**Background**

Repair shops, roll shops and makers of heavy machinery turn long shafts, rolls and discs in ones and twos, often from rough forgings. They want a large, manually operated engine lathe that one skilled turner can set and run. We plan 40 machines a year.

**Goals**

- Discs up to 950 mm across; shafts up to 550 mm across and 2.6 m long between chuck face and centre; work up to 4,500 kg.
- Powered tool travel along the bed of at least 2.4 m.
- 100 mm bar passes through the spindle.
- Roughing at 550 mm diameter: 25 kN cutting force at 35 m/min, with 10 kN of feed force along the bed.
- At least 18 speeds, from 6 rpm or less to 450 rpm or more. They need only change at standstill.
- Threads of 2, 3, 4, 5, 6, 8, 10 and 12 mm pitch, set from the front.
- Rapid traverse along the bed of at least 2.5 m/min.
- Slender shafts up to 350 mm across supported at mid-length.
- Emergency stop from top speed within 12 s, with the bare chuck.

**Constraints**

- Mass: 13 t dry at most, for buyers' cranes. Length: 6.5 m at most, wherever the tailstock stands.
- Supply: 400 V three-phase, 63 A fuses.
- Buyers' existing tooling must fit: spindle nose ISO 702-1 size 15, tailstock centres Morse 6, tool holder on a 28 mm T-slot.
- Flood coolant, steel swarf, two-shift duty.
- EN ISO 23125 and EN 60204-1.
- Works cost: €130,000 at most.
- We are a machine-tool builder with turning, milling, grinding, gear-cutting, wire-erosion, heat-treatment, welding, sheet-metal and paint shops. Foundries, forges, die casters, moulders, extruders and the electrical and bearing trade supply us.

# The design

**What the cut asks of the drive**

25 kN at 550 mm diameter is 25 × 0.275 = 6.9 kN m at about 20 rpm. The power is 25 kN × 35/60 m/s = 14.6 kW. With a cautious 80% through belt and gears, a 22 kW motor covers it. At 1460 rpm that motor gives 144 N m.

An inverter with one fixed reduction is the simplest drive. Geared for 450 rpm it gives 144 × 1460/450 = 467 N m, a fifteenth of the need. With 2:1 of field weakening it would still want about five gear ranges, so we would pay for an inverter and a gearbox. Friction clutches on every gear pair would shift under power, but speeds may change at standstill. Sliding gears do that more cheaply.

The belts halve the speed to 730 rpm. Then 3 × 2 × 2 × 2 sliding steps give 24 speeds from 4.9 to 501 rpm. Sliding teeth end in a roof shape, and an inch button lets the motor creep to roll them into mesh.

In the 22 rpm step the most highly stressed tooth is on the 20-tooth pinion of the second shaft. It carries 1,406 N m / 0.14 m = 10 kN on about 31 mm of module 4, or some 250 MPa at the root, so the gears are case-hardened 20MnCr5. This pinion's root circle is 70 mm on a 60 mm shaft. That leaves no room for a hub, so it is cut on the shaft.

The motor stands behind the headstock pedestal. In line with the input shaft it would reach 690 mm past the headstock, against 258 mm for the belt guard, and use up most of our spare length.

**Four ways, so that the saddle passes the tailstock**

The carriage runs on two outer vees 650 mm apart. The tailstock has its own flat way and inner vee. The saddle's wings leave 550 mm open between them, and the tailstock's foot fits in that gap.

On shared ways the same saddle would meet a fully withdrawn tailstock after 2,351 mm, short of the 2.4 m asked. Here it runs about 2,570 mm before the joystick box meets the crank that moves the tailstock, and 2,700 mm between buffers with tailstock and steady off.

With the axis 1,160 mm above the floor, the edge of the flat way sets the swing: 2 × √(140² + 515²) = 1,067 mm. The cross slide's top lies 330 mm under the axis, so 660 mm swings over it.

The bed is one floor-standing casting in GJL-300, 5,380 mm long. A weldment would need separate hardened way strips; here the ways are hardened and ground in the bed itself. To hold the mass down, its girders have 35 mm walls and the cross ribs are hollow. Chips slide out through windows at the back, and trays on both sides catch the coolant.

**Spindle and chuck**

The 115 mm bore widens to a taper socket at the nose. Inside the 220 mm seat of the front bearing it measures 134 mm, which leaves a wall of 43 mm in 42CrMo4. Two tapered roller bearings at the nose take thrust both ways. A cylindrical roller bearing at the tail lets the spindle grow.

Rough forgings run out, so the 1,000 mm chuck has four independent jaws. Turned round, they grip from 120 mm.

A spring-applied 400 N m brake sits on the input shaft. At top speed that is 400 × 730/501 = 583 N m at the spindle. The bare chuck, about 850 kg, has ½ × 850 × 0.5² = 106 kg m², so by itself it stops in 106 × 52.5/583 ≈ 10 s.

**Feeding and threading apart**

Feeding through the lead screw alone would save a bar, but every roughing cut would wear the thread that sets the pitch. A separate feed rod therefore drives a worm, tooth clutches and a rack pinion. The half nuts close on the Tr 75 × 12 screw only for threading.

One turn of the rod moves the carriage 2.44 mm. A ball-detent coupling slips at 12 N m: 12 × 2π/2.44 mm is 31 kN, of which the worm loses about half, leaving 16 kN. That puts 16 kN × 28 mm × 38/72 = 236 N m on a clutch rated at 250.

The feed box has 2 × 3 × 2 × 2 steps and cuts 24 pitches from 1 to 22.5 mm, including all those asked. A 0.75 kW motor on the apron gives the rapid traverse.

The lead screw is threaded in four lengths of 852 mm, spigoted and pinned, so that an ordinary lathe can cut it. The price is three joints in the thread.

**Holding the far end and the middle**

Half of 4,500 kg is 22 kN. With the quill fully out its face stands 355 mm from the barrel. Allowing 100 mm for the centre, the moment is 22 × 0.455 = 10 kN m. In the 120 mm quill, less its 44 mm bore and keyway, that is about 63 MPa, or 135 with all 25 kN of the cut on top, against a yield point of about 550 for tempered 42CrMo4. Four M30 studs clamp the tailstock.

The steady's three quills open to 406 mm, and its cap swings back for loading. A follow rest mounts on the saddle's dovetail. A large welded steady stands free on the floor.

**Making forty a year**

Forty sets do not repay permanent patterns for large castings. The bed, headstock, saddle, apron, slides, tailstock and chuck body are cast by the full-mould process from foam. It needs no draft or parting line and allows hollow ribs, but the cavities need openings to clear the sand, and machined faces need stock.

Levers, handwheels and the input pulley are small beside these, so their patterns are cheap and they are sand-cast. Bearing caps are turned from continuous-cast iron bar. Sheet guards and the cabinet are laser-cut and folded.

Gears are turned, broached or ground in the bore, hobbed or shaped, and mostly case-hardened. One 45-tooth feed gear serves in four places, and one short crank in seven. Motors, bearings, clutches, brake, soft starter, pumps, scales and readout are bought.

**Order of assembly**

Level the bed and screw on the rack. Dowel the headstock, lower the gears in and push their shafts through from the ends; the spindle enters from the chuck side. Fit oil pipes, levers and lid, then motor, belts, cabinet and chuck.

Next come the feed box and change gears, then the saddle, with the apron and its gears hung under it. Thread in the lead screw and rod from the right and dowel their end bracket. Fit slides, steady and tailstock, then fill and align. The wiring goes in along the way.

**Check against the brief**

- **Work size: met.** 1,067 mm over the bed and 2 × √(275² + 410²) = 987 over the saddle's wings, against 950; 660 over the slide, against 550. Chuck face to quill is 3,010 mm, about 2.9 m to a centre's point, against 2.6. Cross travel is 600 mm, against 475 to face the largest disc.
- **Work mass: to be tested.** Chuck and quill are each laid out for 2,500 kg, but only the quill's bending is worked out here; jaws, spindle bearings and tailstock clamp must follow.
- **Tool travel: met**, about 2,540 mm under power with the tailstock fully back and the steady off the bed; the travel switch at the chuck end stops the feed 30 mm before its buffer.
- **Bar: met**, 115 mm bore for 100 mm bar.
- **Roughing cut: to be tested.** Power and torque suffice by calculation: the 22 rpm step runs at 38 m/min and draws about 20 kW. Feed force is rated at 11.8 kN.
- **Speeds and pitches: met**, 24 speeds from 4.9 to 501 rpm against 18 from 6 to 450, and all eight pitches. The widest speed step is 1.47. Pitches of 5.5 and 14 mm are missing.
- **Rapid traverse: met**, 1,400 rpm of a four-pole motor × 35/40 × 2.44 mm = 3.0 m/min, against 2.5.
- **Steady: met**, 406 mm against 350.
- **Emergency stop: to be tested**, about 10 s for the chuck alone, against 12. The inertia of rotor, pulleys, gears and spindle has yet to be added. Heavy work takes longer.
- **Length: met**, 5.89 m with the tailstock fully back, against 6.5. **Mass: not shown.** The estimated 11.8 t lie only 9% under the 13 allowed, with no sum given here and the guard still to come; the first machine must be weighed dry.
- **Supply:** the main motor draws 42 A. Starts at up to 150 A for an estimated 25 s are to be tested on the 63 A fuses.
- **Tooling interfaces: met**, by a 285.775 mm nose taper with bolts on 330.2, a 63.348 mm Morse 6 socket and a 28 mm T-slot.
- **Coolant, swarf and two-shift duty: to be tested.** There are a 22 l/min pump, strainers, way wipers and chip windows, but the lives of bearings and gears are not worked out here and have to be.
- **EN ISO 23125: missed.** There is no chuck guard yet; one must be added before sale. EN 60204-1 is to be tested.
- **Cost: not costed.** A priced parts list has to be set against the €130,000. Sliding gears, foam patterns, shared gears and the jointed lead screw serve it.

Weak spots still open: heavy cuts below about 90 rpm belong in the slow range, because the back shaft bends, but nothing enforces this; the torque limit must cover it too. The feed clutches have only 6% in hand when the coupling slips, and that rests on an estimated worm loss. The coupling must be set lower, above the 9 N m of the rated feed, and the rapid pinion's slip hub, which slips at the same 16 kN, with it, or the clutches made larger. With the follow rest fitted, the cross slide keeps about 210 mm of its travel.

**Gears without a torque limit, a chuck without a guard, a steady without a clamp**

Nothing limits torque in the lowest speeds, where the motor can overload the gears, and a broken gear would cut the spindle off from its brake. Chart and ammeter are not enough: the machine itself must limit the torque there, and whether it does so soon enough when a tool jams is to be tested.

In the 4.9 rpm step the motor's rated torque makes 144 × 1460/4.9 = 43 kN m at the spindle, against about 9.5 in the 22 rpm step, and in a jam the spinning rotor adds to it. What the gears of each step bear, and a limit that follows the step and acts in time, have to be worked out.

The chuck guard has to cover jaws that stand past the chuck's rim, leave room for the tool block and swing away for loading, and opening it must stop the spindle. Its shape, its hinge and its switch in the stop circuit have to be worked out.

The large steady has no clamping seat on the bed, so heavy work could tip it. It must stay out of the delivery until a seat and a clamp have been worked out; the smaller steady covers the 350 mm asked.

The model that follows has neither the torque limit nor the guard, and it still shows the large steady without its clamp. All three hold up its release.

design.py (build123d, millimetres) builds the pieces and their assembly, and ends with product, the parts list, where each made piece names the folder of its shop programs. Its other words: bodies: what moves as one, the first standing still; joins: how the copies of a body hold; joints: a tree, each at 0 in the pose drawn; stops: copies that meet at the end of a range; loops: pins that close a linkage; couples: gears, screws, belts and cables; followers: pushed along until they touch; cables: drawn only; order: each copy with the way it comes from, and how far; show: about six seconds of the product at work; along: threaded on before the wire is fixed; yearly: how many are made in a year; spec: the ratings, loads, sizes and flows of such a product; drives: what moves each axis; tools: tool points with their payload; harnesses: wires and cables with their ends, holds and runs, cut to length; fills: oil, gas, sand, potting or vacuum in a vessel, not drawn. Part 1 of 15:

FILE: design.py
"""Heavy engine lathe, 1067 mm swing by 3048 mm between centres.

X runs along the bed from the chuck's face, Y back from the spindle's axis, Z up from the floor.
A pair of numbers is a span (from, to) or the place of an axis: (y, z) along X, (x, z) along Y, (x, y) along Z.
"""
from contextlib import contextmanager
from functools import cache
from itertools import groupby
from math import acos, atan2, cos, degrees, dist, hypot, pi, radians, sin, tan
from typing import NamedTuple

from build123d import *


# ---------------------------------------------------------------- Places and records

RIGHT, LEFT, BACK, FRONT, UP, DOWN = (1, 0, 0), (-1, 0, 0), (0, 1, 0), (0, -1, 0), (0, 0, 1), (0, 0, -1)
ADD, CUT, KEEP = Mode.ADD, Mode.SUBTRACT, Mode.INTERSECT


def at(x, y, z, way=UP, turn=0):
    """A place whose Z points along way, turned about it."""
    return Location(Plane((x, y, z), BACK if abs(way[0]) == 1 else RIGHT, way)) * Rot(0, 0, turn)


def on_x(axis, x, turn=0, way=RIGHT):
    return at(x, *axis, way, turn)


def on_y(axis, y, turn=0, way=FRONT):
    return at(axis[0], y, axis[1], way, turn)


def polar(radius, angle, centre=(0, 0)):
    return centre[0] + radius * cos(radians(angle)), centre[1] + radius * sin(radians(angle))


def about(middle, width):
    return middle - width / 2, middle + width / 2


def mid(span):
    return (span[0] + span[1]) / 2


def size(span):
    return span[1] - span[0]


def inset(span, by):
    return span[0] + by, span[1] - by


def oblong(us, vs, radius=0):
    return [(us[0], vs[0], radius), (us[1], vs[0], radius), (us[1], vs[1], radius), (us[0], vs[1], radius)]


def mirrored(points):
    """A half outline and its image across u = 0."""
    return [*points, *[(-u, *rest) for u, *rest in reversed(points) if u]]


def counted_from(zero, spans):
    return [(low - zero, high - zero) for low, high in spans]


def heading(a, b):
    return degrees(atan2(b[1] - a[1], b[0] - a[0]))


def meet(a, from_a, b, from_b, side):
    """The axis at two centre distances from two others, left (1) or right (-1) of the line from a to b."""
    gap = dist(a, b)
    return polar(from_a, heading(a, b) + side * degrees(acos((from_a**2 + gap**2 - from_b**2) / (2 * from_a * gap))), a)


def mesh(a, teeth_a, phase_a, b, teeth_b):
    """The angle of a tooth of the gear on b that is in mesh with the gear on a."""
    line = heading(a, b)
    return (line + 180 + (180 + (line - phase_a) * teeth_a) / teeth_b) % (360 / teeth_b)


def ring(circle, count, z=0, start=45):
    return [Pos(*polar(circle / 2, start + 360 * k / count), z) for k in range(count)]


class Screws(NamedTuple):
    """Screws of one size. Each place is the seat of a head; grip is what lies between it and the thread."""
    d: float
    length: float
    grip: float
    places: list

    def on(self, *frames):
        return self._replace(places=[frame * place for frame in frames for place in self.places])


class Bearing(NamedTuple):
    bore: float
    outside: float
    width: float


class Splines(NamedTuple):
    """Straight-sided splines to ISO 14, and the hub and set screw of a gear that is fixed on them."""
    count: int
    minor: float
    major: float
    width: float
    hub_d: float
    hub_length: float
    screw: float

    @property
    def floor(self):
        """How high over the axis the cutter runs beside a spline that is straddle-milled."""
        return (self.minor / 2 - SPLINE_RELIEF) * cos(pi / self.count)


class Key(NamedTuple):
    """A parallel key to DIN 6885 in a shaft of diameter d, with its middle at z along that shaft."""
    d: float
    width: float
    height: float
    depth: float
    length: float
    z: float

    @property
    def place(self):
        return at(0, self.d / 2 - self.depth, self.z, BACK, 90)


class Circlip(NamedTuple):
    """A circlip to DIN 471, and its groove."""
    groove: float
    thick: float
    band: float


class Shifter(NamedTuple):
    """A lever on a front face, pinned at an angle (twist) to the crank behind it (negative if it hangs), whose shoe stands at one of the stations along X, or at a neutral one between them."""
    axis: tuple
    face: float
    twist: float
    crank: float
    crank_y: float
    stations: tuple
    now: float
    neutral: tuple = ()

    def angle(self, station):
        return degrees(acos(station / abs(self.crank))) * self.crank / abs(self.crank)

    @property
    def notches(self):
        return sorted(self.angle(station) - self.angle(self.now) for station in self.stations + self.neutral)

    @property
    def place(self):
        return on_y(self.axis, self.face, self.angle(self.now) + self.twist)

    @property
    def crank_place(self):
        return on_y(self.axis, self.crank_y, self.angle(self.now))

    @property
    def shoe_place(self):
        return self.crank_place * Pos(abs(self.crank), 0, 0)

    @property
    def ratio(self):
        """The mean travel for a degree; the shoe's play takes up the difference."""
        first, *_, last = self.stations
        return (last - first) / (self.angle(last) - self.angle(first))

    @property
    def travel(self):
        return [min(self.stations) - self.now, max(self.stations) - self.now]


class Gear(NamedTuple):
    """A gear fixed on splines, with its left face at x and its hub to the right (1) or the left (-1); entry names the faces, left (0) and right (1), at which a cluster slides in."""
    module: float
    teeth: int
    width: float
    axis: tuple
    x: float
    phase: float
    splines: Splines = None
    hub: int = 1
    entry: tuple = ()

    @property
    def pointed(self):
        return [side * self.width for side in self.entry]

    @property
    def place(self):
        return on_x(self.axis, self.x, self.phase)

    @property
    def span(self):
        return self.x - self.splines.hub_length * (self.hub < 0), self.x + self.width + self.splines.hub_length * (self.hub > 0)

    @property
    def screw_z(self):
        return self.width + self.splines.hub_length / 2 if self.hub > 0 else -self.splines.hub_length / 2

    @property
    def screw_place(self):
        return at(self.x + self.screw_z, self.axis[0], self.axis[1] + (self.splines.major - PLAY) / 2 + SET_SCREW_LENGTHS[self.splines.screw])


class Cluster(NamedTuple):
    """A sliding gear block: rims (teeth, from, to) and collars (diameter, from, to), measured from the middle of its groove."""
    module: float
    rims: list
    collars: list
    neck: float
    splines: Splines
    axis: tuple
    shifter: Shifter

    @property
    def place(self):
        return on_x(self.axis, self.shifter.axis[0] + self.shifter.now)

    def leading(self, station):
        """The faces of a rim, left (0) and right (1), that go first into mesh at that station."""
        return [side for side, last in enumerate((len(self.shifter.stations) - 1, 0)) if station != last]

    @property
    def pointed(self):
        return [rim[1 + side] for station, rim in enumerate(self.rims, len(self.shifter.stations) - len(self.rims)) for side in self.leading(station)]

    def mate(self, rim, station, axis, splines=None, hub=1):
        """The gear on axis that this rim meets at that station."""
        teeth, start, end = self.rims[rim]
        other = round(2 * dist(self.axis, axis) / self.module) - teeth
        x = self.shifter.axis[0] + self.shifter.stations[station] + start
        return Gear(self.module, other, end - start, axis, x, mesh(self.axis, teeth, 0, axis, other), splines, hub, tuple(1 - side for side in self.leading(station)))


class Row(NamedTuple):
    """Terminals side by side along X of place; their wires leave along its Z."""
    place: Location
    pins: str
    pitch: float
    d: float = 4

    def on(self, frame):
        return self._replace(place=frame * self.place)

    @property
    def places(self):
        names = self.pins.split()
        return {name: self.place * Pos(self.pitch * (k - (len(names) - 1) / 2), 0) for k, name in enumerate(names)}


class Device(NamedTuple):
    """Switchgear for a top-hat rail, with the names of its upper and its lower terminals."""
    width: float
    height: float
    depth: float
    pitch: float
    upper: str
    lower: str

    @property
    def rows(self):
        return [Row(at(0, y, TERMINAL_Z, way), pins, self.pitch) for y, way, pins in zip(about(0, -self.height), (BACK, FRONT), (self.upper, self.lower))]


def side_by_side(rail, *devices):
    """The places of devices that fill the middle of a rail."""
    widths = [device.width for device in devices]
    return [rail * Pos(sum(widths[:k]) + (width - sum(widths)) / 2, 0) for k, width in enumerate(widths)]


def cap_screws(bearing):
    """The screws of the cap over a bearing."""
    return Screws(8, 20, 5, ring(bearing.outside + CAP_RIM, 4, 5))


# ---------------------------------------------------------------- Sizes: general

AXIS_Z = 1160
SPINDLE = (0, AXIS_Z)
PLAY = 0.05  # running and sliding fits, off the shaft
TIGHT, SEAT = 0.03, 0.015  # press fits, and the seats of bearings
END_PLAY = 0.2
QUARTER_TURN = (0, 90)
KEY_ROOM, SPLINE_RELIEF = 0.3, 0.1
PRESSURE_ANGLE, BACKLASH = 20, 0.08  # backlash in modules
FLAT_FLANKED = 36  # from so many teeth one arc follows the involute; fewer take two
POINT_LENGTH, POINT_RIDGE, POINT_FOOT = 0.8, 0.15, 0.1  # in modules: teeth that slide into mesh end in a roof, which runs out just over the root
CLEARANCE = {4: 4.5, 5: 5.5, 6: 6.6, 8: 9, 10: 11, 12: 13.5, 16: 17.5, 20: 22, 24: 26, 30: 33}
COUNTERBORE = {4: 8, 5: 10, 6: 11, 8: 15, 10: 18, 12: 20, 16: 26, 20: 33, 24: 40}
CAP_HEAD = {4: (7, 3), 5: (8.5, 4), 6: (10, 5), 8: (13, 6), 10: (16, 8), 12: (18, 10), 16: (24, 14), 20: (30, 17), 24: (36, 19)}  # head, socket
HEXAGON = {10: (16, 6.4, 8.4), 12: (18, 7.5, 10.8), 16: (24, 10, 14.8), 20: (30, 12.5, 18), 24: (36, 15, 21.5), 30: (46, 18.7, 25.6)}  # flats, head, nut
T_HEAD = {12: (22, 8), 16: (28, 10)}  # DIN 787: square, height
WASHER = {12: (13, 24, 2.5), 16: (17, 30, 3), 20: (21, 37, 3), 24: (25, 44, 4), 30: (31, 56, 4)}
SET_SCREW_LENGTHS = {6: 8, 8: 12}
SET_SCREW_LENGTH = SET_SCREW_LENGTHS[8]
CAP_RIM, CAP_THICK, CAP_SPIGOT = 20, 14, 4
SEAL_WIDTH, SEAL_RIM = 7, 17
B6205, B6206, B6310, B6312 = Bearing(25, 52, 15), Bearing(30, 62, 16), Bearing(50, 110, 27), Bearing(60, 130, 31)
SPLINES_32, SPLINES_38 = Splines(6, 28, 32, 7, 50, 14, 6), Splines(8, 32, 38, 6, 60, 16, 6)
SPLINES_60, SPLINES_72 = Splines(8, 52, 60, 10, 84, 20, 8), Splines(8, 62, 72, 12, 98, 22, 8)
SPLINES_92 = Splines(10, 82, 92, 12, 124, 22, 8)
FLAT_ROOTED = (SPLINES_32, SPLINES_38)
IDLER_BUSH, IDLER_HEAD = Bearing(35, 41, 25), (50, 6)
IDLER_SCREW = Screws(16, 55, IDLER_BUSH.width + END_PLAY + IDLER_HEAD[1], [Pos(0, 0, IDLER_BUSH.width + END_PLAY + IDLER_HEAD[1])])
B6012, B22215 = Bearing(60, 95, 18), Bearing(75, 130, 31)
CIRCLIPS, CIRCLIP_PLAY = {SPLINES_60: Circlip(57, 2, 5.8), SPLINES_72: Circlip(69, 2.5, 6.8), SPLINES_92: Circlip(88.5, 3, 8.4)}, 0.15
RELIEFS = {25: (2, 0.3), 30: (3, 0.3), 50: (4, 0.5), 60: (4, 0.5)}  # width and depth of the neck at a journal's shoulder
GASKET, DRAFT, GLAND_SEAT = 1, 1.2, 30
PLUG_D, GLASS_D, PLUG_PITCH = 20, 33, 1.5  # threads of screw plugs and cable glands, and of sight glasses
CABLE_D, CONDUIT_D, HOSE_D, GLAND_SPAN = 9, 14, 24, (-8, 22)
LARGE_GLAND_D, LARGE_GLAND_SPAN, TIE_MOUNT = 40, (-10, 32), (16, 22, 7)
LEAD_DEPTH = 45  # from a motor's gland to its terminals
OIL_TUBE, OIL_PIPE, TUBE_WALL, TUBE_BEND = 6, 10, 1, 2.5  # copper; the bend's radius in diameters
UNIONS, UNION_GRIP = {OIL_TUBE: (10, 1, 14, 22), OIL_PIPE: (14, 1.5, 19, 26)}, 10  # thread, pitch, flats, height
PLUNGER_PUMP, PLUNGER_D, PUMP_THROW, PUMP_CAM = (40, 30, 115), 12, 3, (62, 14)
PLUNGER_OUT = 30
PLUNGER_SCREWS = Screws(6, 20, 10, [at(x, PLUNGER_PUMP[1] / 2 - 10, z, FRONT) for x, z in ((-13, 25), (13, 80))])
PLUNGER_PORT = at(0, -PLUNGER_PUMP[1] / 2, 45, FRONT)

# Levers
LEVER_SHAFT_D, LEVER_HUB, LEVER_PIN_Z = 25, 36, 18
ARM_D, ARM_ROOT, KNOB_BOSS = (19, 15), 32, 22
DETENT_R, DETENT_D, DETENT_BALL, DETENT_DIP, DETENT_STROKE, DIMPLE = 23, 12, 8, 1.2, 2.5, 5.8
STOP_PIN, STOP_PIN_OUT = (6, 16), 6
CRANK_HUB, SHOE, FORK_PIN = (50, 30), (22.8, 100), (22.8, 26)
SHOE_SHANK = (16, 20)
GROOVE = 24
CROSS_PIN = (6, 40)
LEVER_PIN = at(0, CROSS_PIN[1] / 2, LEVER_PIN_Z, FRONT)
LEVER_STOP, LEVER_DETENT = Pos(DETENT_R, 0, -STOP_PIN_OUT), Pos(-DETENT_R, 0, END_PLAY)
CRANK_PIN = at(0, CROSS_PIN[1] / 2, CRANK_HUB[1] / 2, FRONT)  # through hub and shaft: it sets the crank to its lever
LONG_HUB_D, SHORT_HUB_D, SELECTOR_HUB_D = 80, 64, 130
LONG_GRIP, SHORT_GRIP = Pos(195, 0, 62), Pos(135, 0, 50)
SELECTOR_GRIPS, DIAL_GRIP = [Pos(150, 0, 66), Pos(*polar(88, 125), 62)], Pos(0, 0, 62)
PITCH_DIAL_D, PITCH_TICKS = 220, (12, 15, 1.5, 9.5)  # count, length, width, floor
PLATE_THICK, BUTTON_HOLE, BUTTON_WALL = 2, 22.5, 5  # holes for 22 mm devices

END_SCREW, TIE_STUD = Screws(10, 25, 6, [Pos(0, 0, 6)]), Screws(6, 10, 0, [Pos()])

# ---------------------------------------------------------------- Sizes: bed

BED_X, WAYS_FROM = (-1340, 4040), 100
WAY_Z, VEE_Y, VEE_TOP, VEE_LAND = 645, 325, 700, 10
TAIL_VEE_Y, TAIL_VEE_TOP = 215, 669
WAY_EDGE, WAY_UNDER, LIP_UNDER, BED_GAP = 365, 620, 590, (-140, 165)
WALL_Y, BED_WALL = 275, 35
PEDESTAL_X, PEDESTAL_BACK, PEDESTAL_TOP = (BED_X[0], -225), 600, 680
RIB_XS, RIB_WIDTH, RIB_TOP, PAN_END = [765 + 600 * k for k in range(6)], 200, 545, 335
RIB_FLARE, RIB_BLEND, RIB_WALL, WINDOW_TOP = 45, 24, 25, 485
SLING_HOLES, SLING_HOLE_D = [(220, 225), (RIB_XS[3], 225)], 125
TRAY_X, TRAY_TOP, TRAY_FLOOR = (-60, BED_X[1]), 135, 35
TRAY_FRONT, TRAY_YS = -472, [(-458, -280), (335, 586)]
STRAINER_LENGTH, STRAINER_THICK, STRAINER_Z = 1130, 3, 127
LEVEL_XS = [530, 1700, 2875, 3900]
FRONT_STRAINERS = [Pos(x, mid(TRAY_YS[0]), STRAINER_Z) for x in LEVEL_XS[0:3:2]]
REAR_STRAINERS = [Pos(660 + (STRAINER_LENGTH + 5) * k, mid(TRAY_YS[1]), STRAINER_Z) for k in range(3)]
FOOT_XS, FOOT_OUT, FOOT_NICHE = [(-1210, -420), (-770, -370)], 50, ((-60, 110), 105, 215)  # the front ones stand in niches
PEDESTAL_FEET = [Pos(x, y, 100) for xs, y in zip(FOOT_XS, (-WALL_Y + FOOT_OUT, PEDESTAL_BACK + FOOT_OUT)) for x in xs]
LEVEL_SCREWS = Screws(30, 100, 15, [Pos(x, mid(ys), 100) for ys in TRAY_YS for x in LEVEL_XS] + PEDESTAL_FEET)
ANCHOR_OFFSET, ANCHOR_D, LEVEL_COLLAR = 62, 26, (76, 112)
CROSS_DUCT, CROSS_DUCT_D = (mid(RIB_XS[4:]) - 60, TRAY_FLOOR + 30), 50
BED_CABLE_HOLES, BED_CABLE_HOLE_D = [at(BED_X[0], 30, 420, LEFT), at(-920, PEDESTAL_BACK, 570, BACK)], 32
SHELF_X, SHELF_BACK, SHELF_TOP = (BED_X[0], -860), 1050, 70

# Rack, lead screw and feed rod
RACK_MODULE, RACK_PINION, RACK_SHIFT, PINION_Z = 4, 14, 0.3, 549
RACK_Z = PINION_Z + RACK_MODULE * (RACK_PINION / 2 + RACK_SHIFT)
RACK_PITCH, RACK_TEETH, RACK_WIDTH, RACK_FROM = pi * RACK_MODULE, 300, 45, 240
RACK_LENGTH = RACK_PITCH * RACK_TEETH
RACK = Pos(RACK_FROM, -WALL_Y, RACK_Z)
RACK_SCREWS = Screws(12, 55, 32, [at(RACK_LENGTH * (k + 0.5) / 14, -32, 23, FRONT) for k in range(14)])
SCREW_AXIS, ROD_AXIS = (-350, 467), (-350, 353)
SCREW_D, SCREW_ROOT, SCREW_LEAD, SCREW_CREST, THREAD_FROM = 75, 62, 12, 4.3, 418
BARS_FROM, BAR_SPIGOT, COUPLING_PIN_D, SHEAR_PIN_D = -165, 70, 8, 5  # the thinner pin shears at 140 N m, twice what the lead screw's greatest force asks
SCREW_LENGTHS, THREAD_TURNS, JOINT_PIN = 4, 71, (COUPLING_PIN_D, 50)  # the thread is cut in lengths that the lathe takes, spigoted and pinned end to end
SCREW_LENGTH = SCREW_LEAD * THREAD_TURNS
SCREW_JOINTS = [on_x(SCREW_AXIS, THREAD_FROM + SCREW_LENGTH * k) for k in range(SCREW_LENGTHS + 1)]
ROD_D, ROD_PLAY, ROD_KEYWAY = 45, 0.12, (12, 5)
# The rod's coupling ratchets at 12 N m, which is 16 kN along the bed; the rated feed asks 9 N m, and the tooth clutches bear 13
COUPLING_X, COUPLING_PIN_XS = (-222, BARS_FROM + BAR_SPIGOT), (-195, -130)
SCREW_COUPLING_D, ROD_COUPLING = 90, (60, 36)  # outside, socket
BRACKET_X, BRACKET_FRONT, BRACKET_Z = (3873, 4014), -405, (300, 520)
ROD_KEYWAY_END = BRACKET_X[0] - BARS_FROM - 11
JOINT_D, JOINT_DEPTH, JOINT_PIN_Z = 36, BAR_SPIGOT + 2, BAR_SPIGOT / 2
JOINT_PINS = [place * at(0, -JOINT_PIN[1] / 2, JOINT_PIN_Z, BACK) for place in SCREW_JOINTS]
BRACKET = Pos(BRACKET_X[0], -WALL_Y, SCREW_AXIS[1])
SCREW_BUSH, ROD_BUSH = Bearing(55, 65, 80), IDLER_BUSH
BRACKET_SCREWS = Screws(16, 35, 8, [at(mid(BRACKET_X), -WALL_Y - 8, z, FRONT) for z in inset(BRACKET_Z, -21)])
BRACKET_DOWELS = [at(BRACKET_X[1] - 30, -WALL_Y + 16, z, FRONT) for z in inset(BRACKET_Z, -21)]
# A thrust bearing lies in each end of the bracket's bore, and two nuts, sunk in it and locked on each other, take up the screw's end play
SCREW_THRUST, SCREW_NUT, SCREW_NUT_PITCH = Bearing(55, 78, 16), Bearing(50, 70, 11), 1.5
SCREW_THRUST_X = (BRACKET_X[0], BRACKET_X[1] - 24)
SCREW_THRUSTS = [on_x(SCREW_AXIS, x, way=way) for x, way in zip(SCREW_THRUST_X, (RIGHT, LEFT))]
SCREW_NUTS = [on_x(SCREW_AXIS, SCREW_THRUST_X[1] + PLAY + SCREW_NUT.width * k, 45 * k) for k in range(2)]
SCREW_NUT_THREAD = counted_from(SCREW_JOINTS[-1].position.X, [(SCREW_THRUST_X[1] - 1, BRACKET_X[1])])[0]
ROD_BUSHES = [on_x(ROD_AXIS, x, way=way) for x, way in zip(BRACKET_X, (RIGHT, LEFT))]
BRACKET_OILERS = [*[Pos(x, SCREW_AXIS[0], BRACKET_Z[1]) for x in inset(SCREW_THRUST_X, 18.5)], at(mid(BRACKET_X), BRACKET_FRONT, ROD_AXIS[1], FRONT)]

# ---------------------------------------------------------------- Sizes: headstock

HEAD_X, HEAD_Y, HEAD_Z = PEDESTAL_X, (-290, 850), (PEDESTAL_TOP, 1436)
HEAD = Pos(HEAD_X[1], *SPINDLE)
HEAD_WALL, HEAD_NOSE_WALL, HEAD_APRON_Y, HEAD_CREASE, HEAD_PAD_Y = 30, 45, -296, 1080, -302
HEAD_FLOOR = HEAD_Z[0] + HEAD_WALL
HEAD_BOLTS = Screws(24, 70, HEAD_WALL, [Pos(x, y, HEAD_FLOOR) for xs, y in (((-1270, -870, -690, -465), -205), ((-1270, -870, -690, -345), 525)) for x in xs])
LONG_DOWEL = (16, 100)
HEAD_DOWELS = [Pos(x, y, HEAD_Z[0] - 70) for x, y in ((-1130, 525), (-600, -205))]
LID_HEIGHT, LID_RIM, LID_SLOPE, LID_WALL = 95, 30, 100, 18
HEAD_ROOM_X, HEAD_ROOM_Y = (HEAD_X[0] + HEAD_WALL, HEAD_X[1] - HEAD_NOSE_WALL), inset(HEAD_Y, HEAD_WALL)
LID_GASKET = Pos(mid(HEAD_X), mid(HEAD_Y), HEAD_Z[1])
LID, LID_TOP = LID_GASKET * Pos(0, 0, GASKET), HEAD_Z[1] + GASKET + LID_HEIGHT
LID_SCREWS = Screws(10, 55, 24, [Pos(mid(HEAD_X) + 300 * k, y, HEAD_Z[1] + 24) for k in (-1.5, -0.5, 0.5, 1.5) for y in inset(HEAD_Y, 17)])
EYE_BOLTS, FILLER = [at(-399, -135, LID_TOP, UP, 20), at(-1170, 600, LID_TOP, UP, 100)], Pos(-905, 200, LID_TOP)
HEAD_GLASSES = [at(-720, HEAD_Y[0], 1308, FRONT), at(-996, HEAD_APRON_Y, 788, FRONT)]
HEAD_DRAIN = at(HEAD_X[0], 300, HEAD_FLOOR + 14, LEFT)


def plate_screws(width, height):
    xs, ys = [inset(about(0, side), 7) if side > 50 else [0] for side in (width, height)]
    return Screws(4, 8, PLATE_THICK, [Pos(x, y, PLATE_THICK) for x in xs for y in ys])


SPEED_CHART, THREAD_CHART, RATING_PLATE = (636, 136), (112, 272), (46, 58)
CHART_PLACES = {SPEED_CHART: at(-956, HEAD_Y[0], 1160, FRONT), THREAD_CHART: at(-572, HEAD_Y[0], 1228, FRONT), RATING_PLATE: at(-368, HEAD_Y[0], 1338, FRONT)}
CHART_SCREWS = Screws(4, 8, PLATE_THICK, [screw for plate, place in CHART_PLACES.items() for screw in plate_screws(*plate).on(place).places])
STATION_SIZE, STATION_DEPTH, STATION_TILT = (165, 134), 72, 14
STATION = at(-417, HEAD_APRON_Y, 780, FRONT)
STATION_FACE = Pos(0, 0, STATION_DEPTH) * Rot(-STATION_TILT, 0, 0)
STATION_HOLES = [STATION_FACE * Pos(x, y) for y in (27, -27) for x in (44, 0, -44)]
STATION_SCREWS = Screws(6, 80, 64, [Pos(x, 0, 64) for x in (-72, 72)])
STATION_GLAND = at(STATION_SIZE[0] / 2 - 1.2, -35, 34, RIGHT)
CABLE_DUCT, CABLE_DUCT_D = (-290, 890), 18  # from the button station to the cabinet
DUCT_GLAND = on_y(CABLE_DUCT, HEAD_APRON_Y)

# Spindle: short taper nose size 15 (ISO 702-1, type A2), metric taper 140 in the bore
NOSE_D, NOSE_HALF_ANGLE, NOSE_HIGH, FLANGE_D, NOSE_CIRCLE = 285.775, 7.125, 19, 380, 330.2
FLANGE_X, SPINDLE_TAIL, SPINDLE_BORE, SPINDLE_TAPER = (-185, -135), -1535, 115, (140, 300)
MAIN_BEARING, TAIL_BEARING, MAIN_SPACER = Bearing(220, 340, 76), Bearing(160, 240, 38), 20
MAIN_BEARING_XS = [-311, -311 - MAIN_SPACER - MAIN_BEARING.width]
MAIN_FRONT = MAIN_BEARING_XS[0] + MAIN_BEARING.width
SPINDLE_NUT = Bearing(220, 280, 32)
NUT_THREAD_X = (MAIN_BEARING_XS[1] - SPINDLE_NUT.width - 4, MAIN_BEARING_XS[1])
NUT_LOCK = (8, 12)  # three set screws lock the nut on its thread
NUT_LOCKS = [Rot(0, 0, 30 + 120 * k) * at(SPINDLE_NUT.bore / 2 + NUT_LOCK[1], 0, NUT_LOCK[0], RIGHT) for k in range(3)]
TAIL_BEARING_X, TAIL_D, COLLAR_D = HEAD_X[0] + CAP_SPIGOT, 150, 256
NOSE_CAP, TAIL_CAP = on_x(SPINDLE, HEAD_X[1]), on_x(SPINDLE, HEAD_X[0], way=LEFT)
NOSE_CAP_SCREWS, TAIL_CAP_SCREWS = Screws(10, 25, 10, ring(402, 8, 10, 22.5)), Screws(8, 20, 5, ring(266, 6, 5, 0))

# Speed gears, 3 x 2 x 2 x 2 steps from 730 rpm at the input shaft to 5 to 500 rpm
BACK_AXIS = (240, 980)
THIRD_AXIS = (BACK_AXIS[0] + 150, BACK_AXIS[1] + 200)
SECOND_AXIS = (THIRD_AXIS[0] + 144, THIRD_AXIS[1] - 108)
INPUT_AXIS = polar(176, 37, SECOND_AXIS)
REVERSE_AXIS = polar(270, 254, SPINDLE)
TUMBLER_AXIS = meet(SPINDLE, 165, REVERSE_AXIS, 165, 1)
FIRST_SHIFTER = Shifter((-530, 895), HEAD_PAD_Y, 18, 220, 382, (-68, 0, 68), 0)
SECOND_SHIFTER = Shifter((-1221, 1340), HEAD_PAD_Y, 54, -156, 238, (-37, 37), -37)
THIRD_SHIFTER = Shifter((-997, 1340), HEAD_PAD_Y, 22, -156, 246, (-43, 43), 43)
RANGE_SHIFTER = Shifter((-765, 978), HEAD_PAD_Y, 232, -100, 25, (-73, 73), -73, (-20,))  # in neutral the chuck can be turned by hand
REVERSE_SHIFTER = Shifter((-1220, 840), HEAD_PAD_Y, -7, 75, -230, (-27, 27), -27)
LONG_SHIFTERS = [FIRST_SHIFTER, SECOND_SHIFTER, THIRD_SHIFTER]
FIRST_CLUSTER = Cluster(4, [(58, -100, -68), (64, -44, -12), (50, 12, 44)], [], 100, SPLINES_60, SECOND_AXIS, FIRST_SHIFTER)
SECOND_CLUSTER = Cluster(4, [(70, -48, -12), (50, 12, 48)], [], 100, SPLINES_60, THIRD_AXIS, SECOND_SHIFTER)
THIRD_CLUSTER = Cluster(5, [(20, -91, -46), (45, 12, 49)], [(132, -20, -12)], 84, SPLINES_60, THIRD_AXIS, THIRD_SHIFTER)
RANGE_CLUSTER = Cluster(6, [(58, -62, -12), (20, 52, 142)], [(170, -12, 12), (250, 12, 24)], 102, SPLINES_72, BACK_AXIS, RANGE_SHIFTER)
FORK_AXIS, FORK_ROD_D, FORK_ROD_END, FORK_HUB = (80, 800), 30, HEAD_X[1] - 15, (56, 110)
RANGE_FORK = Pos(RANGE_CLUSTER.place.position.X, *FORK_AXIS)
FORK_PIN_Z = RANGE_SHIFTER.axis[1] + RANGE_SHIFTER.crank
FORK_JAW = (about(RANGE_FORK.position.X, 56), (RANGE_SHIFTER.crank_y + 2, RANGE_SHIFTER.crank_y + FORK_PIN[1] + 2), (FORK_PIN_Z - 35, FORK_PIN_Z + 50))
REVERSE_CLUSTER = Cluster(3, [(70, -37, -12), (90, 12, 37)], [], 100, SPLINES_38, REVERSE_AXIS, REVERSE_SHIFTER)
INPUT_GEARS = [FIRST_CLUSTER.mate(k, k, INPUT_AXIS, SPLINES_60) for k in range(3)]
SECOND_PINION, SECOND_GEAR = [SECOND_CLUSTER.mate(k, k, SECOND_AXIS, splines) for k, splines in enumerate((SPLINES_60, SPLINES_72))]
BACK_GEARS = [THIRD_CLUSTER.mate(k, k, BACK_AXIS, splines, hub) for k, (splines, hub) in enumerate(((SPLINES_92, 1), (SPLINES_72, -1)))]
FAST_GEAR, BULL_GEAR = [RANGE_CLUSTER.mate(k, k, SPINDLE) for k in range(2)]
FORWARD_GEAR, TUMBLER = REVERSE_CLUSTER.mate(1, 1, SPINDLE), REVERSE_CLUSTER.mate(0, 0, TUMBLER_AXIS)
BACKWARD_GEAR = TUMBLER._replace(teeth=70, axis=SPINDLE, phase=mesh(TUMBLER_AXIS, TUMBLER.teeth, TUMBLER.phase, SPINDLE, 70))
FAST_HUB, GEAR_TIGHT = (232, 65), 0.06  # the hub lies to the left; the two gears that carry the cut are pressed on and keyed
BULL_KEY, FAST_KEY = [Key(d, 45, 25, 15, 110, gear.x + gear.width - 57) for d, gear in ((200, BULL_GEAR), (180, FAST_GEAR))]
FORWARD_KEY, BACKWARD_KEY = [Key(d, 10, 8, 5, 20, gear.x + gear.width / 2) for d, gear in ((170, FORWARD_GEAR), (165, BACKWARD_GEAR))]


def between_walls(walls, bearing):
    """The shoulders of a shaft whose bearings lie under caps on these faces."""
    return inset(walls, CAP_SPIGOT + bearing.width)


def bearing_places(axis, shoulders):
    return [on_x(axis, shoulders[0], way=LEFT), on_x(axis, shoulders[1])]


MIDDLE_WEB, BACK_WEB, WEB_WINDOW = (-790, -766), (-505, -462), ((610, 880), 150)
MIDDLE_BEARING_X = about(mid(MIDDLE_WEB), B6012.width)
MIDDLE_AXES = [SECOND_AXIS, INPUT_AXIS, THIRD_AXIS]
# A wing of the middle web carries the third shaft close to its cluster. The back shaft has a spherical roller bearing between its two fixed gears, held by a shoulder and the second gear's circlip
THIRD_WEB, THIRD_WEB_Y = about(-884, size(MIDDLE_WEB)), (440, 496)
THIRD_BEARING_X = about(mid(THIRD_WEB), B6012.width)
MIDDLE_BEARINGS = [on_x(axis, xs[0]) for axis, xs in zip(MIDDLE_AXES, (MIDDLE_BEARING_X, MIDDLE_BEARING_X, THIRD_BEARING_X))]
CENTRE_BEARING_END = BACK_GEARS[1].span[0] - CIRCLIPS[SPLINES_72].thick
CENTRE_BEARING_X, CENTRE_WEB, BACK_BOSS = (CENTRE_BEARING_END - B22215.width, CENTRE_BEARING_END), (-1005, -965), 180
SHAFT_X, BACK_SHAFT_X = between_walls(HEAD_X, B6310), (between_walls(HEAD_X, B6312)[0], BACK_WEB[0])
REVERSE_SHAFT_X = (between_walls(HEAD_X, B6206)[0], -1135)
SECOND_SHAFT_TEETH = (*SECOND_PINION[:2], (SECOND_PINION.x - SHAFT_X[0], SECOND_PINION.x + SECOND_PINION.width - SHAFT_X[0]), SECOND_PINION.phase)
# The middle bearings sit on full round journals, and the splines stop short of them; the second shaft's fixed gear passes over its journal onto larger splines
MIDDLE_JOURNAL, THIRD_JOURNAL = counted_from(SHAFT_X[0], [MIDDLE_BEARING_X, THIRD_BEARING_X])
BACK_JOURNAL = counted_from(BACK_SHAFT_X[0], [CENTRE_BEARING_X])[0]
INPUT_RUNS, THIRD_RUNS = [(SPLINES_60, (MIDDLE_JOURNAL[1] + 5, size(SHAFT_X)))], [(SPLINES_60, (0, THIRD_JOURNAL[0] - 5))]
SECOND_RUNS = [(SPLINES_72, inset(counted_from(SHAFT_X[0], [SECOND_GEAR.span])[0], -10)), *INPUT_RUNS]
BACK_RUNS = [(SPLINES_92, inset(counted_from(BACK_SHAFT_X[0], [BACK_GEARS[0].span])[0], -10)), (SPLINES_72, (BACK_JOURNAL[1] + CIRCLIPS[SPLINES_72].thick, size(BACK_SHAFT_X)))]
BACK_COLLARS = [(72, 14), (SPLINES_92.minor - 1, BACK_JOURNAL[0]), (B22215.bore + SEAT, BACK_JOURNAL[1] - CIRCLIP_PLAY)]
SHAFT_FLOAT = 0.4  # under each cap of the speed shafts, for their growth
SHAFT_CAPS = [*bearing_places(SECOND_AXIS, HEAD_X), *bearing_places(THIRD_AXIS, HEAD_X)]
BACK_CAP, INPUT_CAPS, REVERSE_CAP = on_x(BACK_AXIS, HEAD_X[0], way=LEFT), bearing_places(INPUT_AXIS, HEAD_X), on_x(REVERSE_AXIS, HEAD_X[0], way=LEFT)
# Springs apply the brake and current lifts it. It holds the spindle once the starter has braked the motor, and takes only emergency stops: 400 N m, 10 s from 500 rpm with the bare chuck
BRAKE_FLANGE, BRAKE_D, BRAKE_LENGTH, BRAKE_HUB_D, BRAKE_COVER = (198, 34), 200, 90, 80, (238, 110)
BRAKE = on_x(INPUT_AXIS, HEAD_X[1] + BRAKE_FLANGE[1])
BRAKE_SCREWS = Screws(6, 80, 70, ring(180, 4, 70, 0))
BRAKE_COVER_SCREWS = Screws(6, 80, 70, ring(221, 3, 70, 90))
BRAKE_GLAND = at(BRAKE_COVER[0] / 2 - 2, 0, 40, RIGHT)

# The gear pump delivers the same way in both senses of the motor.
# Oil circuit: strainer, gear pump, filter, rail, and tubes to the bearings, the gears and the upper sight glass
PUMP_DRIVER = Gear(3, 40, 20, INPUT_AXIS, MIDDLE_WEB[1] + 10, 0, SPLINES_60)
GEAR_PUMP_AXIS = polar(PUMP_DRIVER.module * PUMP_DRIVER.teeth, -65, INPUT_AXIS)
PUMP_GEAR = PUMP_DRIVER._replace(axis=GEAR_PUMP_AXIS, phase=mesh(INPUT_AXIS, PUMP_DRIVER.teeth, 0, GEAR_PUMP_AXIS, PUMP_DRIVER.teeth))
GEAR_PUMP, GEAR_PUMP_SIZE, PUMP_SHAFT_HOLE = on_x(GEAR_PUMP_AXIS, MIDDLE_WEB[0] - 10, way=LEFT), (72, 64, 74), 40
GEAR_PUMP_SCREWS = Screws(8, 25, 10, [at(x, GEAR_PUMP_SIZE[1] / 2 - 10, GEAR_PUMP_SIZE[2] / 2, FRONT) for x in about(0, 90)])
GEAR_PUMP_FOOT, PUMP_LEDGE_Z = (110, 50), GEAR_PUMP_AXIS[1] - GEAR_PUMP_SIZE[1] / 2
GEAR_PUMP_KEY = Key(18, 6, 6, 3.5, 18, PUMP_GEAR.width / 2)
PUMP_INLET, PUMP_OUTLET = [GEAR_PUMP * Pos(x, 0, GEAR_PUMP_SIZE[2]) for x in about(0, 36)]
RAIL_X, RAIL_Y, RAIL_Z = about(mid(MIDDLE_WEB), 50), inset(HEAD_ROOM_Y, 2), (1403, 1433)
RAIL_BORE, RAIL_LUG = 7, 40
RAIL = Pos(mid(RAIL_X), RAIL_Y[1], mid(RAIL_Z))
RAIL_PLUG = RAIL * at(0, 0, 0, BACK)
RAIL_SCREWS = Screws(8, 25, 11, [Pos(x, y, RAIL_Z[0] + 11) for x, y in zip(about(mid(RAIL_X), 30), inset(RAIL_Y, 22))])
FILTER, FILTER_SIZE = at(RAIL_X[0], PUMP_OUTLET.position.Y, mid(RAIL_Z), LEFT), (44, 72)
SUCTION_STRAINER, SUCTION_STRAINER_SIZE = at(-945, 500, HEAD_FLOOR + 28, BACK), (44, 110)
MAIN_OIL_HOLE, TAIL_OIL_HOLE = Pos(MAIN_BEARING_XS[0] - MAIN_SPACER / 2, 0, AXIS_Z + 190), Pos(TAIL_BEARING_X + TAIL_BEARING.width + 6, 0, AXIS_Z + 126)
MAIN_RETURN_R, TAIL_RETURN_R, RETURN_D = 186, 130, 9
NOSE_SLOT, TAIL_SLOT, OIL_SLOT = ((-COLLAR_D / 2 - 9, -MAIN_RETURN_R), 6), ((TAIL_D / 2, TAIL_RETURN_R), 4), 12
TAIL_SEAL, TAIL_CAP_LENGTH = Bearing(TAIL_D, 180, 15), 125
MAIN_PORT, TAIL_PORT, LEFT_PORT, RIGHT_PORT, GLASS_PORT = RAIL_PORTS = [
    at(RAIL_X[way == RIGHT], y, mid(RAIL_Z), way) for y, way in ((0, RIGHT), (0, LEFT), (430, LEFT), (630, RIGHT), (-190, RIGHT))]
JET_D = 1.5


def tube_start(port, d=OIL_TUBE):
    """Where a tube begins in the union on this port."""
    return (port * Pos(0, 0, UNIONS[d][3] - UNION_GRIP)).position


def course(start, *moves):
    """The corners of a tube; each move names the coordinates that change."""
    points = [tuple(start)]
    for move in moves:
        points.append(tuple(move.get(name, old) for name, old in zip("xyz", points[-1])))
    return points


SUCTION_LINE = course(tube_start(PUMP_INLET, OIL_PIPE), dict(x=SUCTION_STRAINER.position.X), dict(z=850), dict(y=580, z=SUCTION_STRAINER.position.Z), dict(y=SUCTION_STRAINER.position.Y - UNION_GRIP))
PRESSURE_LINE = course(tube_start(PUMP_OUTLET, OIL_PIPE), dict(x=-945), dict(z=mid(RAIL_Z)), dict(x=tube_start(FILTER * Pos(0, 0, FILTER_SIZE[1]), OIL_PIPE).X))
MAIN_LINE, TAIL_LINE = [course(tube_start(port), dict(x=hole.position.X), dict(z=hole.position.Z)) for port, hole in ((MAIN_PORT, MAIN_OIL_HOLE), (TAIL_PORT, TAIL_OIL_HOLE))]
SPRAY_LINE, SPRAY_JETS = course((0, 0, 0), dict(x=460), dict(z=-45)), range(100, 460, 80)
GLASS_LINE = course(tube_start(GLASS_PORT), dict(x=RAIL_X[1] + 60), dict(x=HEAD_GLASSES[0].position.X, z=HEAD_GLASSES[0].position.Z), dict(y=HEAD_ROOM_Y[0] - 8))
MAIN_JETS, TAIL_JETS = [[gear.x + gear.width / 2 for gear in gears] for gears in ([BULL_GEAR], [FAST_GEAR, FORWARD_GEAR])]

# Circlips on both sides of the fixed gears and the middle bearings
BACK_CLIPS = [gear.span for gear in BACK_GEARS]
SECOND_CLIPS, THIRD_CLIPS = [SECOND_GEAR.span, MIDDLE_BEARING_X], [THIRD_BEARING_X]
INPUT_CLIPS = [MIDDLE_BEARING_X, *[gear.span for gear in (PUMP_DRIVER, *INPUT_GEARS)]]


def clip_places(axis, spans):
    return [place for span in spans for place in bearing_places(axis, span)]


# Main drive: 22 kW at 1460 rpm on IEC 180M feet, five SPB belts in one band
MOTOR_AXIS, MOTOR_HEIGHT, MOTOR_SHAFT, PULLEY_X = (830, 345), 180, (48, 110), -1480
MOTOR = Pos(PULLEY_X + MOTOR_SHAFT[1], *MOTOR_AXIS)
MOTOR_PLATE_THICK, MOTOR_PLATE_SIZE = 25, (470, 420)
MOTOR_PLATE = Pos(mid(SHELF_X), MOTOR_AXIS[0], MOTOR_AXIS[1] - MOTOR_HEIGHT - MOTOR_PLATE_THICK)
MOTOR_BOLTS = Screws(12, 55, 22, [Pos(x, y, 22 - MOTOR_HEIGHT) for x in (121, 362) for y in about(0, 279)])
MOTOR_JACKS = [MOTOR_PLATE * Pos(x, y) for x in about(0, 410) for y in about(0, 370)]
BELT_TAKE_UP = 40  # the jack nuts lift the motor so far to fit the band, and lower it so far to tighten it
MOTOR_STUDS = Screws(20, 200, 160, [place * Pos(0, 0, 90) for place in MOTOR_JACKS])
MOTOR_BOX = ((150, 330), about(0, 180), (140, 255))
MOTOR_GLAND = at(MOTOR_BOX[0][1], 50, 215, RIGHT)
MOTOR_PULLEY_D, INPUT_PULLEY_D = 200, 400
BELT_ZS = [MOTOR_SHAFT[1] / 2 + 19 * k for k in range(-2, 3)]
BELT_WIDTH, BELT_RIM, BELT_GROOVE, BELT_FLANK = 14, 3.5, 17.5, 19
PULLEY_KEY = Key(MOTOR_SHAFT[0], 14, 9, 5.5, 63, MOTOR_SHAFT[1] / 2)
INPUT_KEY = PULLEY_KEY._replace(z=PULLEY_X + PULLEY_KEY.z - SHAFT_X[0])
BRAKE_KEY = PULLEY_KEY._replace(z=BRAKE.position.X + BRAKE_LENGTH / 2 - SHAFT_X[0])
BELT_GUARD_Y, BELT_GUARD_Z, BELT_GUARD_DEPTH, BELT_PLATE_THICK, GUARD_FLANGE, SHEET = (440, 960), (175, 1420), 248, 10, 25, 2
BELT_PLATE = Pos(HEAD_X[0], mid(BELT_GUARD_Y), mid(BELT_GUARD_Z))
BELT_GUARD = at(HEAD_X[0] - BELT_PLATE_THICK - BELT_GUARD_DEPTH, mid(BELT_GUARD_Y), mid(BELT_GUARD_Z), RIGHT)
BELT_PLATE_SCREWS = Screws(8, 20, BELT_PLATE_THICK, [at(HEAD_X[0] - BELT_PLATE_THICK, y, z, LEFT) for y, z in ((500, 280), (500, 600), (500, 1380), (800, 1380), (800, 900))])
BELT_GUARD_SCREWS = Screws(6, 10, SHEET, [at(HEAD_X[0] - BELT_PLATE_THICK - SHEET, y, z, LEFT) for y in inset(BELT_GUARD_Y, -15) for z in (*inset(BELT_GUARD_Z, 60), mid(BELT_GUARD_Z))])

# Electrical cabinet on the back of the headstock
CABINET_SIZE, CABINET_LIP = (900, 640, 195), 20
CABINET = at(-680, HEAD_Y[1], 1020, BACK)
CABINET_FRONT, CABINET_FLOOR = HEAD_Y[1] + CABINET_SIZE[2], CABINET.position.Z - CABINET_SIZE[1] / 2
CABINET_SCREWS = Screws(10, 25, SHEET, [Pos(x, y, SHEET) for x in about(0, 820) for y in (-285, 180)])
CABINET_CORNERS = [Pos(x, y) for x in about(0, CABINET_SIZE[0] - 2 * SHEET) for y in about(0, CABINET_SIZE[1] - 2 * SHEET)]
DOOR_DEPTH, DOOR_LAP, DOOR_SEAL, DOOR_SEAL_SQUEEZE = 18, 6, (8, 20), 2  # the seal's thickness and width
DOOR_SIZE = [side + 2 * DOOR_LAP for side in CABINET_SIZE[:2]]
CABINET_DOOR = at(CABINET.position.X, CABINET_FRONT + DOOR_SEAL[0] - DOOR_SEAL_SQUEEZE + SHEET, CABINET.position.Z, FRONT)
HINGE_D, HINGE_LENGTH, HINGE_LEAF = 16, 40, 10
DOOR_AXIS = (CABINET.position.X - DOOR_SIZE[0] / 2 - HINGE_LEAF, CABINET_DOOR.position.Y - DOOR_DEPTH)
DOOR_HINGES = [Pos(*DOOR_AXIS, z) for z in about(CABINET.position.Z, 440)]
DOOR_LOCK, LOCK_LENGTH, LOCK_REACH, STEM_D = CABINET_DOOR * at(402, 0, 0, DOWN), 18, 40, 12
LOCK_TURN = (-QUARTER_TURN[1], 0)

# In the cabinet, with X of the plate to the right as seen from the door and Y up
STANDOFF, PANEL_SIZE = (8.7, 16), (840, 590, 3)
PANEL = CABINET * at(0, 0, STANDOFF[1] + PANEL_SIZE[2], UP, 180)
PANEL_SCREWS = Screws(6, 10, PANEL_SIZE[2], [PANEL * Pos(x, y) for x in (-370, 0, 370) for y in about(0, 560)])
PANEL_STANDOFFS = [place * Pos(0, 0, -STANDOFF[1] - PANEL_SIZE[2]) for place in PANEL_SCREWS.places]
SUPPLY_EARTH, PANEL_EARTH, MOTOR_EARTH, BOND_EARTH = EARTH_STUDS = [PANEL * Pos(x, y, -PANEL_SIZE[2]) for x, y in ((125, -200), (85, -170), (320, -215), (370, -215))]
DOOR_EARTH, RING_THICK = CABINET_DOOR * Pos(-340, -120), 1
EARTH_SCREWS = [stud * Pos(0, 0, STANDOFF[1] + RING_THICK) for stud in (*EARTH_STUDS, DOOR_EARTH)]
DIN_RAIL, DIN_CHANNEL, DIN_CATCH, TERMINAL_Z = (200, 35, 7.5), 27, 0.6, 28  # top-hat rail EN 60715
DUCT_SIZE, DUCT_WALL, DUCT_SLOTS, DUCT_XS, DUCT_YS = (240, 40, 60), 1.5, (20, 12), (-370, 110), (-100, 180)
RISER_X = DUCT_XS[1] - DUCT_SIZE[1] / 2

DUCTS = [PANEL * Pos(x, y) for y in DUCT_YS for x in inset(DUCT_XS, DUCT_SIZE[0] / 2)] + [PANEL * at(RISER_X, mid(DUCT_YS), 0, UP, 90)]
DUCT_SCREWS = Screws(4, 8, DUCT_WALL, [Pos(x, 0, DUCT_WALL) for x in about(0, 180)])
DEVICE_RAILS, TERMINAL_RAILS = [[PANEL * Pos(x, y) for x in (-255, -45)] for y in (mid(DUCT_YS), -180)]
DIN_SCREWS = Screws(4, 8, 1, [Pos(x, 0, 1) for x in about(0, 175)])
FUSE_HOLDER = Device(54, 80, 65, 18, "1 3 5", "2 4 6")
CONTACTOR = Device(45, 78, 92, 7, "A1 1 3 5 13 21", "A2 2 4 6 14 22")
OVERLOAD = Device(45, 72, 80, 10, "1 3 5 95", "2 4 6 96")
STRIP = Device(92, 46, 48, 6.2, *[" ".join(str(k + 1) for k in range(12))] * 2)
POWER_FUSES, CONTROL_FUSES, PUMP_CONTACTOR, PUMP_OVERLOAD = side_by_side(DEVICE_RAILS[0], FUSE_HOLDER, FUSE_HOLDER, CONTACTOR, OVERLOAD)
RAPID_OVERLOAD, FORWARD_CONTACTOR, BACKWARD_CONTACTOR, SAFETY_CONTACTOR = side_by_side(DEVICE_RAILS[1], OVERLOAD, CONTACTOR, CONTACTOR, CONTACTOR)
CONTACTORS = [SAFETY_CONTACTOR, FORWARD_CONTACTOR, BACKWARD_CONTACTOR, PUMP_CONTACTOR]
PANEL_STRIPS = [place for rail in TERMINAL_RAILS for place in side_by_side(rail, STRIP, STRIP)]
STARTER, STARTER_SIZE = PANEL * Pos(230, -40), (150, 190, 165)
STARTER_SCREWS = Screws(6, 20, 12, [Pos(x, y, 12) for x in about(0, 132) for y in (-10, 80)])
STARTER_LINE, STARTER_LOAD = [Row(at(0, y, 70, way), pins, 22, 5.5) for y, way, pins in zip(about(0, -STARTER_SIZE[1]), (BACK, FRONT), ("1 3 5", "2 4 6"))]
STARTER_TAP = Row(at(-STARTER_SIZE[0] / 2, 40, TERMINAL_Z, LEFT), "1 3 5", 10, 5)
STARTER_CONTROL = Row(at(-STARTER_SIZE[0] / 2, -56, TERMINAL_Z, LEFT), "A1 A3 A5 E1 96 13 23 24 S1 S2", 7)
TRANSFORMER, TRANSFORMER_SIZE = PANEL * Pos(235, 205), (150, 130, 135)
TRANSFORMER_SCREWS = Screws(6, 10, 3, [Pos(x, y, 3) for x in about(0, 104) for y in about(0, 114)])
TRANSFORMER_ROW = Row(at(-TRANSFORMER_SIZE[0] / 2, -20, TERMINAL_Z, LEFT), "1 2 L N P M E", 8)
MAIN_SWITCH, MAIN_SWITCH_SIZE = at(CABINET.position.X - CABINET_SIZE[0] / 2, 950, 1190, LEFT, 180), (76, 120, 90)
MAIN_SWITCH_SCREWS = Screws(4, 8, SHEET, [Pos(x, y) for x in about(0, 56) for y in about(0, 56)])
SWITCH_LINE, SWITCH_LOAD = [Row(at(0, y, -55, way), pins, 22, 5.5) for y, way, pins in zip(about(0, -MAIN_SWITCH_SIZE[1]), (BACK, FRONT), ("1 3 5", "2 4 6"))]
GLAND_PLATE, GLAND_PLATE_SIZE = at(-630, 940, CABINET_FLOOR, DOWN), (720, 110, 8)
GLAND_PLATE_SCREWS = Screws(6, 10, SHEET, [at(x, y, -SHEET, DOWN) for x in (-345, -115, 115, 345) for y in about(0, 88)])
MOTOR_OUTLET, SUPPLY_INLET, CARRIAGE_OUTLET = LARGE_OUTLETS = [GLAND_PLATE * Pos(x, 0, GLAND_PLATE_SIZE[2]) for x in (-280, -120, -5)]
HOOD_OUTLET, PUMP_CABLE_OUTLET, BRAKE_OUTLET = SMALL_OUTLETS = [GLAND_PLATE * Pos(x, 0, GLAND_PLATE_SIZE[2]) for x in (125, 165, 205)]
DUCT_INLET = on_y(CABLE_DUCT, HEAD_Y[1] + SHEET, way=BACK)

# Four-jaw chuck
CHUCK_D, CHUCK_THICK, CHUCK_BORE, CHUCK_TURN, CHUCK_RIM = 1000, -FLANGE_X[1], 265, 28, (860, 790, -205)
CHUCK = on_x(SPINDLE, 0, CHUCK_TURN)
JAW_SLOTS = [Rot(0, 0, 90 * k) for k in range(4)]
JAWS = [CHUCK * place for place in JAW_SLOTS]
JAW_THROAT, JAW_ROOM, JAW_ROOM_Z, JAW_SLOT_R = 44, 66, (-49, -25), (155, 438)
JAW_R, JAW_FOOT_R, JAW_WIDTH, JAW_STEPS = (300, 495), (310, 400), 76, (36, 64, 92)
JAW_RISERS, JAW_HOLLOW_R, JAW_NOSE, JAW_HOLE = (307, 377, 447), 130, (16, 22), (458, 8, 12)  # the nose's half width and length; the hole's place, diameter and depth
FLUTE_D, FLUTE_DEPTH, FLUTE_LENGTH, FLUTE_PITCH, FLUTE_COUNT = 6, 1, 24, 2.7, 12  # the pitch in degrees
JAW_FLUTES = [[polar(JAW_HOLLOW_R + FLUTE_DEPTH - FLUTE_D / 2, FLUTE_PITCH * (k - (FLUTE_COUNT - 1) / 2), (riser - JAW_HOLLOW_R, 0)) for k in range(FLUTE_COUNT)] for riser in JAW_RISERS]
JAW_SERRATIONS, SERRATION = [(JAW_R[1], 0, z) for z in range(12, JAW_STEPS[-1] - 4, 12)], 2
# A jaw has half a thread under its foot, and winds out over the thrust block and the screw's head to be turned round; the screw stays in its seat in the body
JAW_SOLE, JAW_SEAT_D = JAW_ROOM_Z[0] + 1, 36.2
JAW_TRAVEL = [JAW_SLOT_R[0] - JAW_FOOT_R[0], CHUCK_D / 2 - JAW_FOOT_R[0]]
JAW_SCREW_Z, JAW_THREAD, JAW_JOURNAL, JAW_SCREW_TAIL, JAW_SOCKET = -54, (36, 6), 26, 60, (19, 22)  # Tr 36 x 6, left hand: the key closes the jaw clockwise
CHUCK_BOLTS = Screws(24, 130, 95, [Pos(*polar(NOSE_CIRCLE / 2, 90 * k + angle), 95 - CHUCK_THICK) for k in range(4) for angle in (30, 60)])
DRIVE_BUTTON, DRIVE_BUTTON_SIZE = Pos(NOSE_CIRCLE / 2, 0, -CHUCK_THICK - 12), (34.9, 20)
# Each screw's neck runs in a forked block, which stands in a pocket from the chuck's back and bears on its outer wall
THRUST_R, THRUST_WIDTH, THRUST_FLANGE = (JAW_SLOT_R[1], JAW_SLOT_R[1] + 30), 80, (184, 28)
THRUST_POCKET = [(mid(THRUST_R), y) for y in about(0, THRUST_WIDTH + 20)]
THRUST_SCREWS = Screws(10, 55, THRUST_FLANGE[1], [at(mid(THRUST_R), y, -CHUCK_THICK - THRUST_FLANGE[1], DOWN) for y in about(0, 160)])
T_SLOT, T_SLOT_FROM = (22, 37, 22, 38), 160  # T-slot 22: throat, head room, lip, depth
CHUCK_EYE = Rot(0, 0, 22.5) * at(CHUCK_D / 2, 0, -CHUCK_THICK / 2, RIGHT)  # for an eye bolt M24
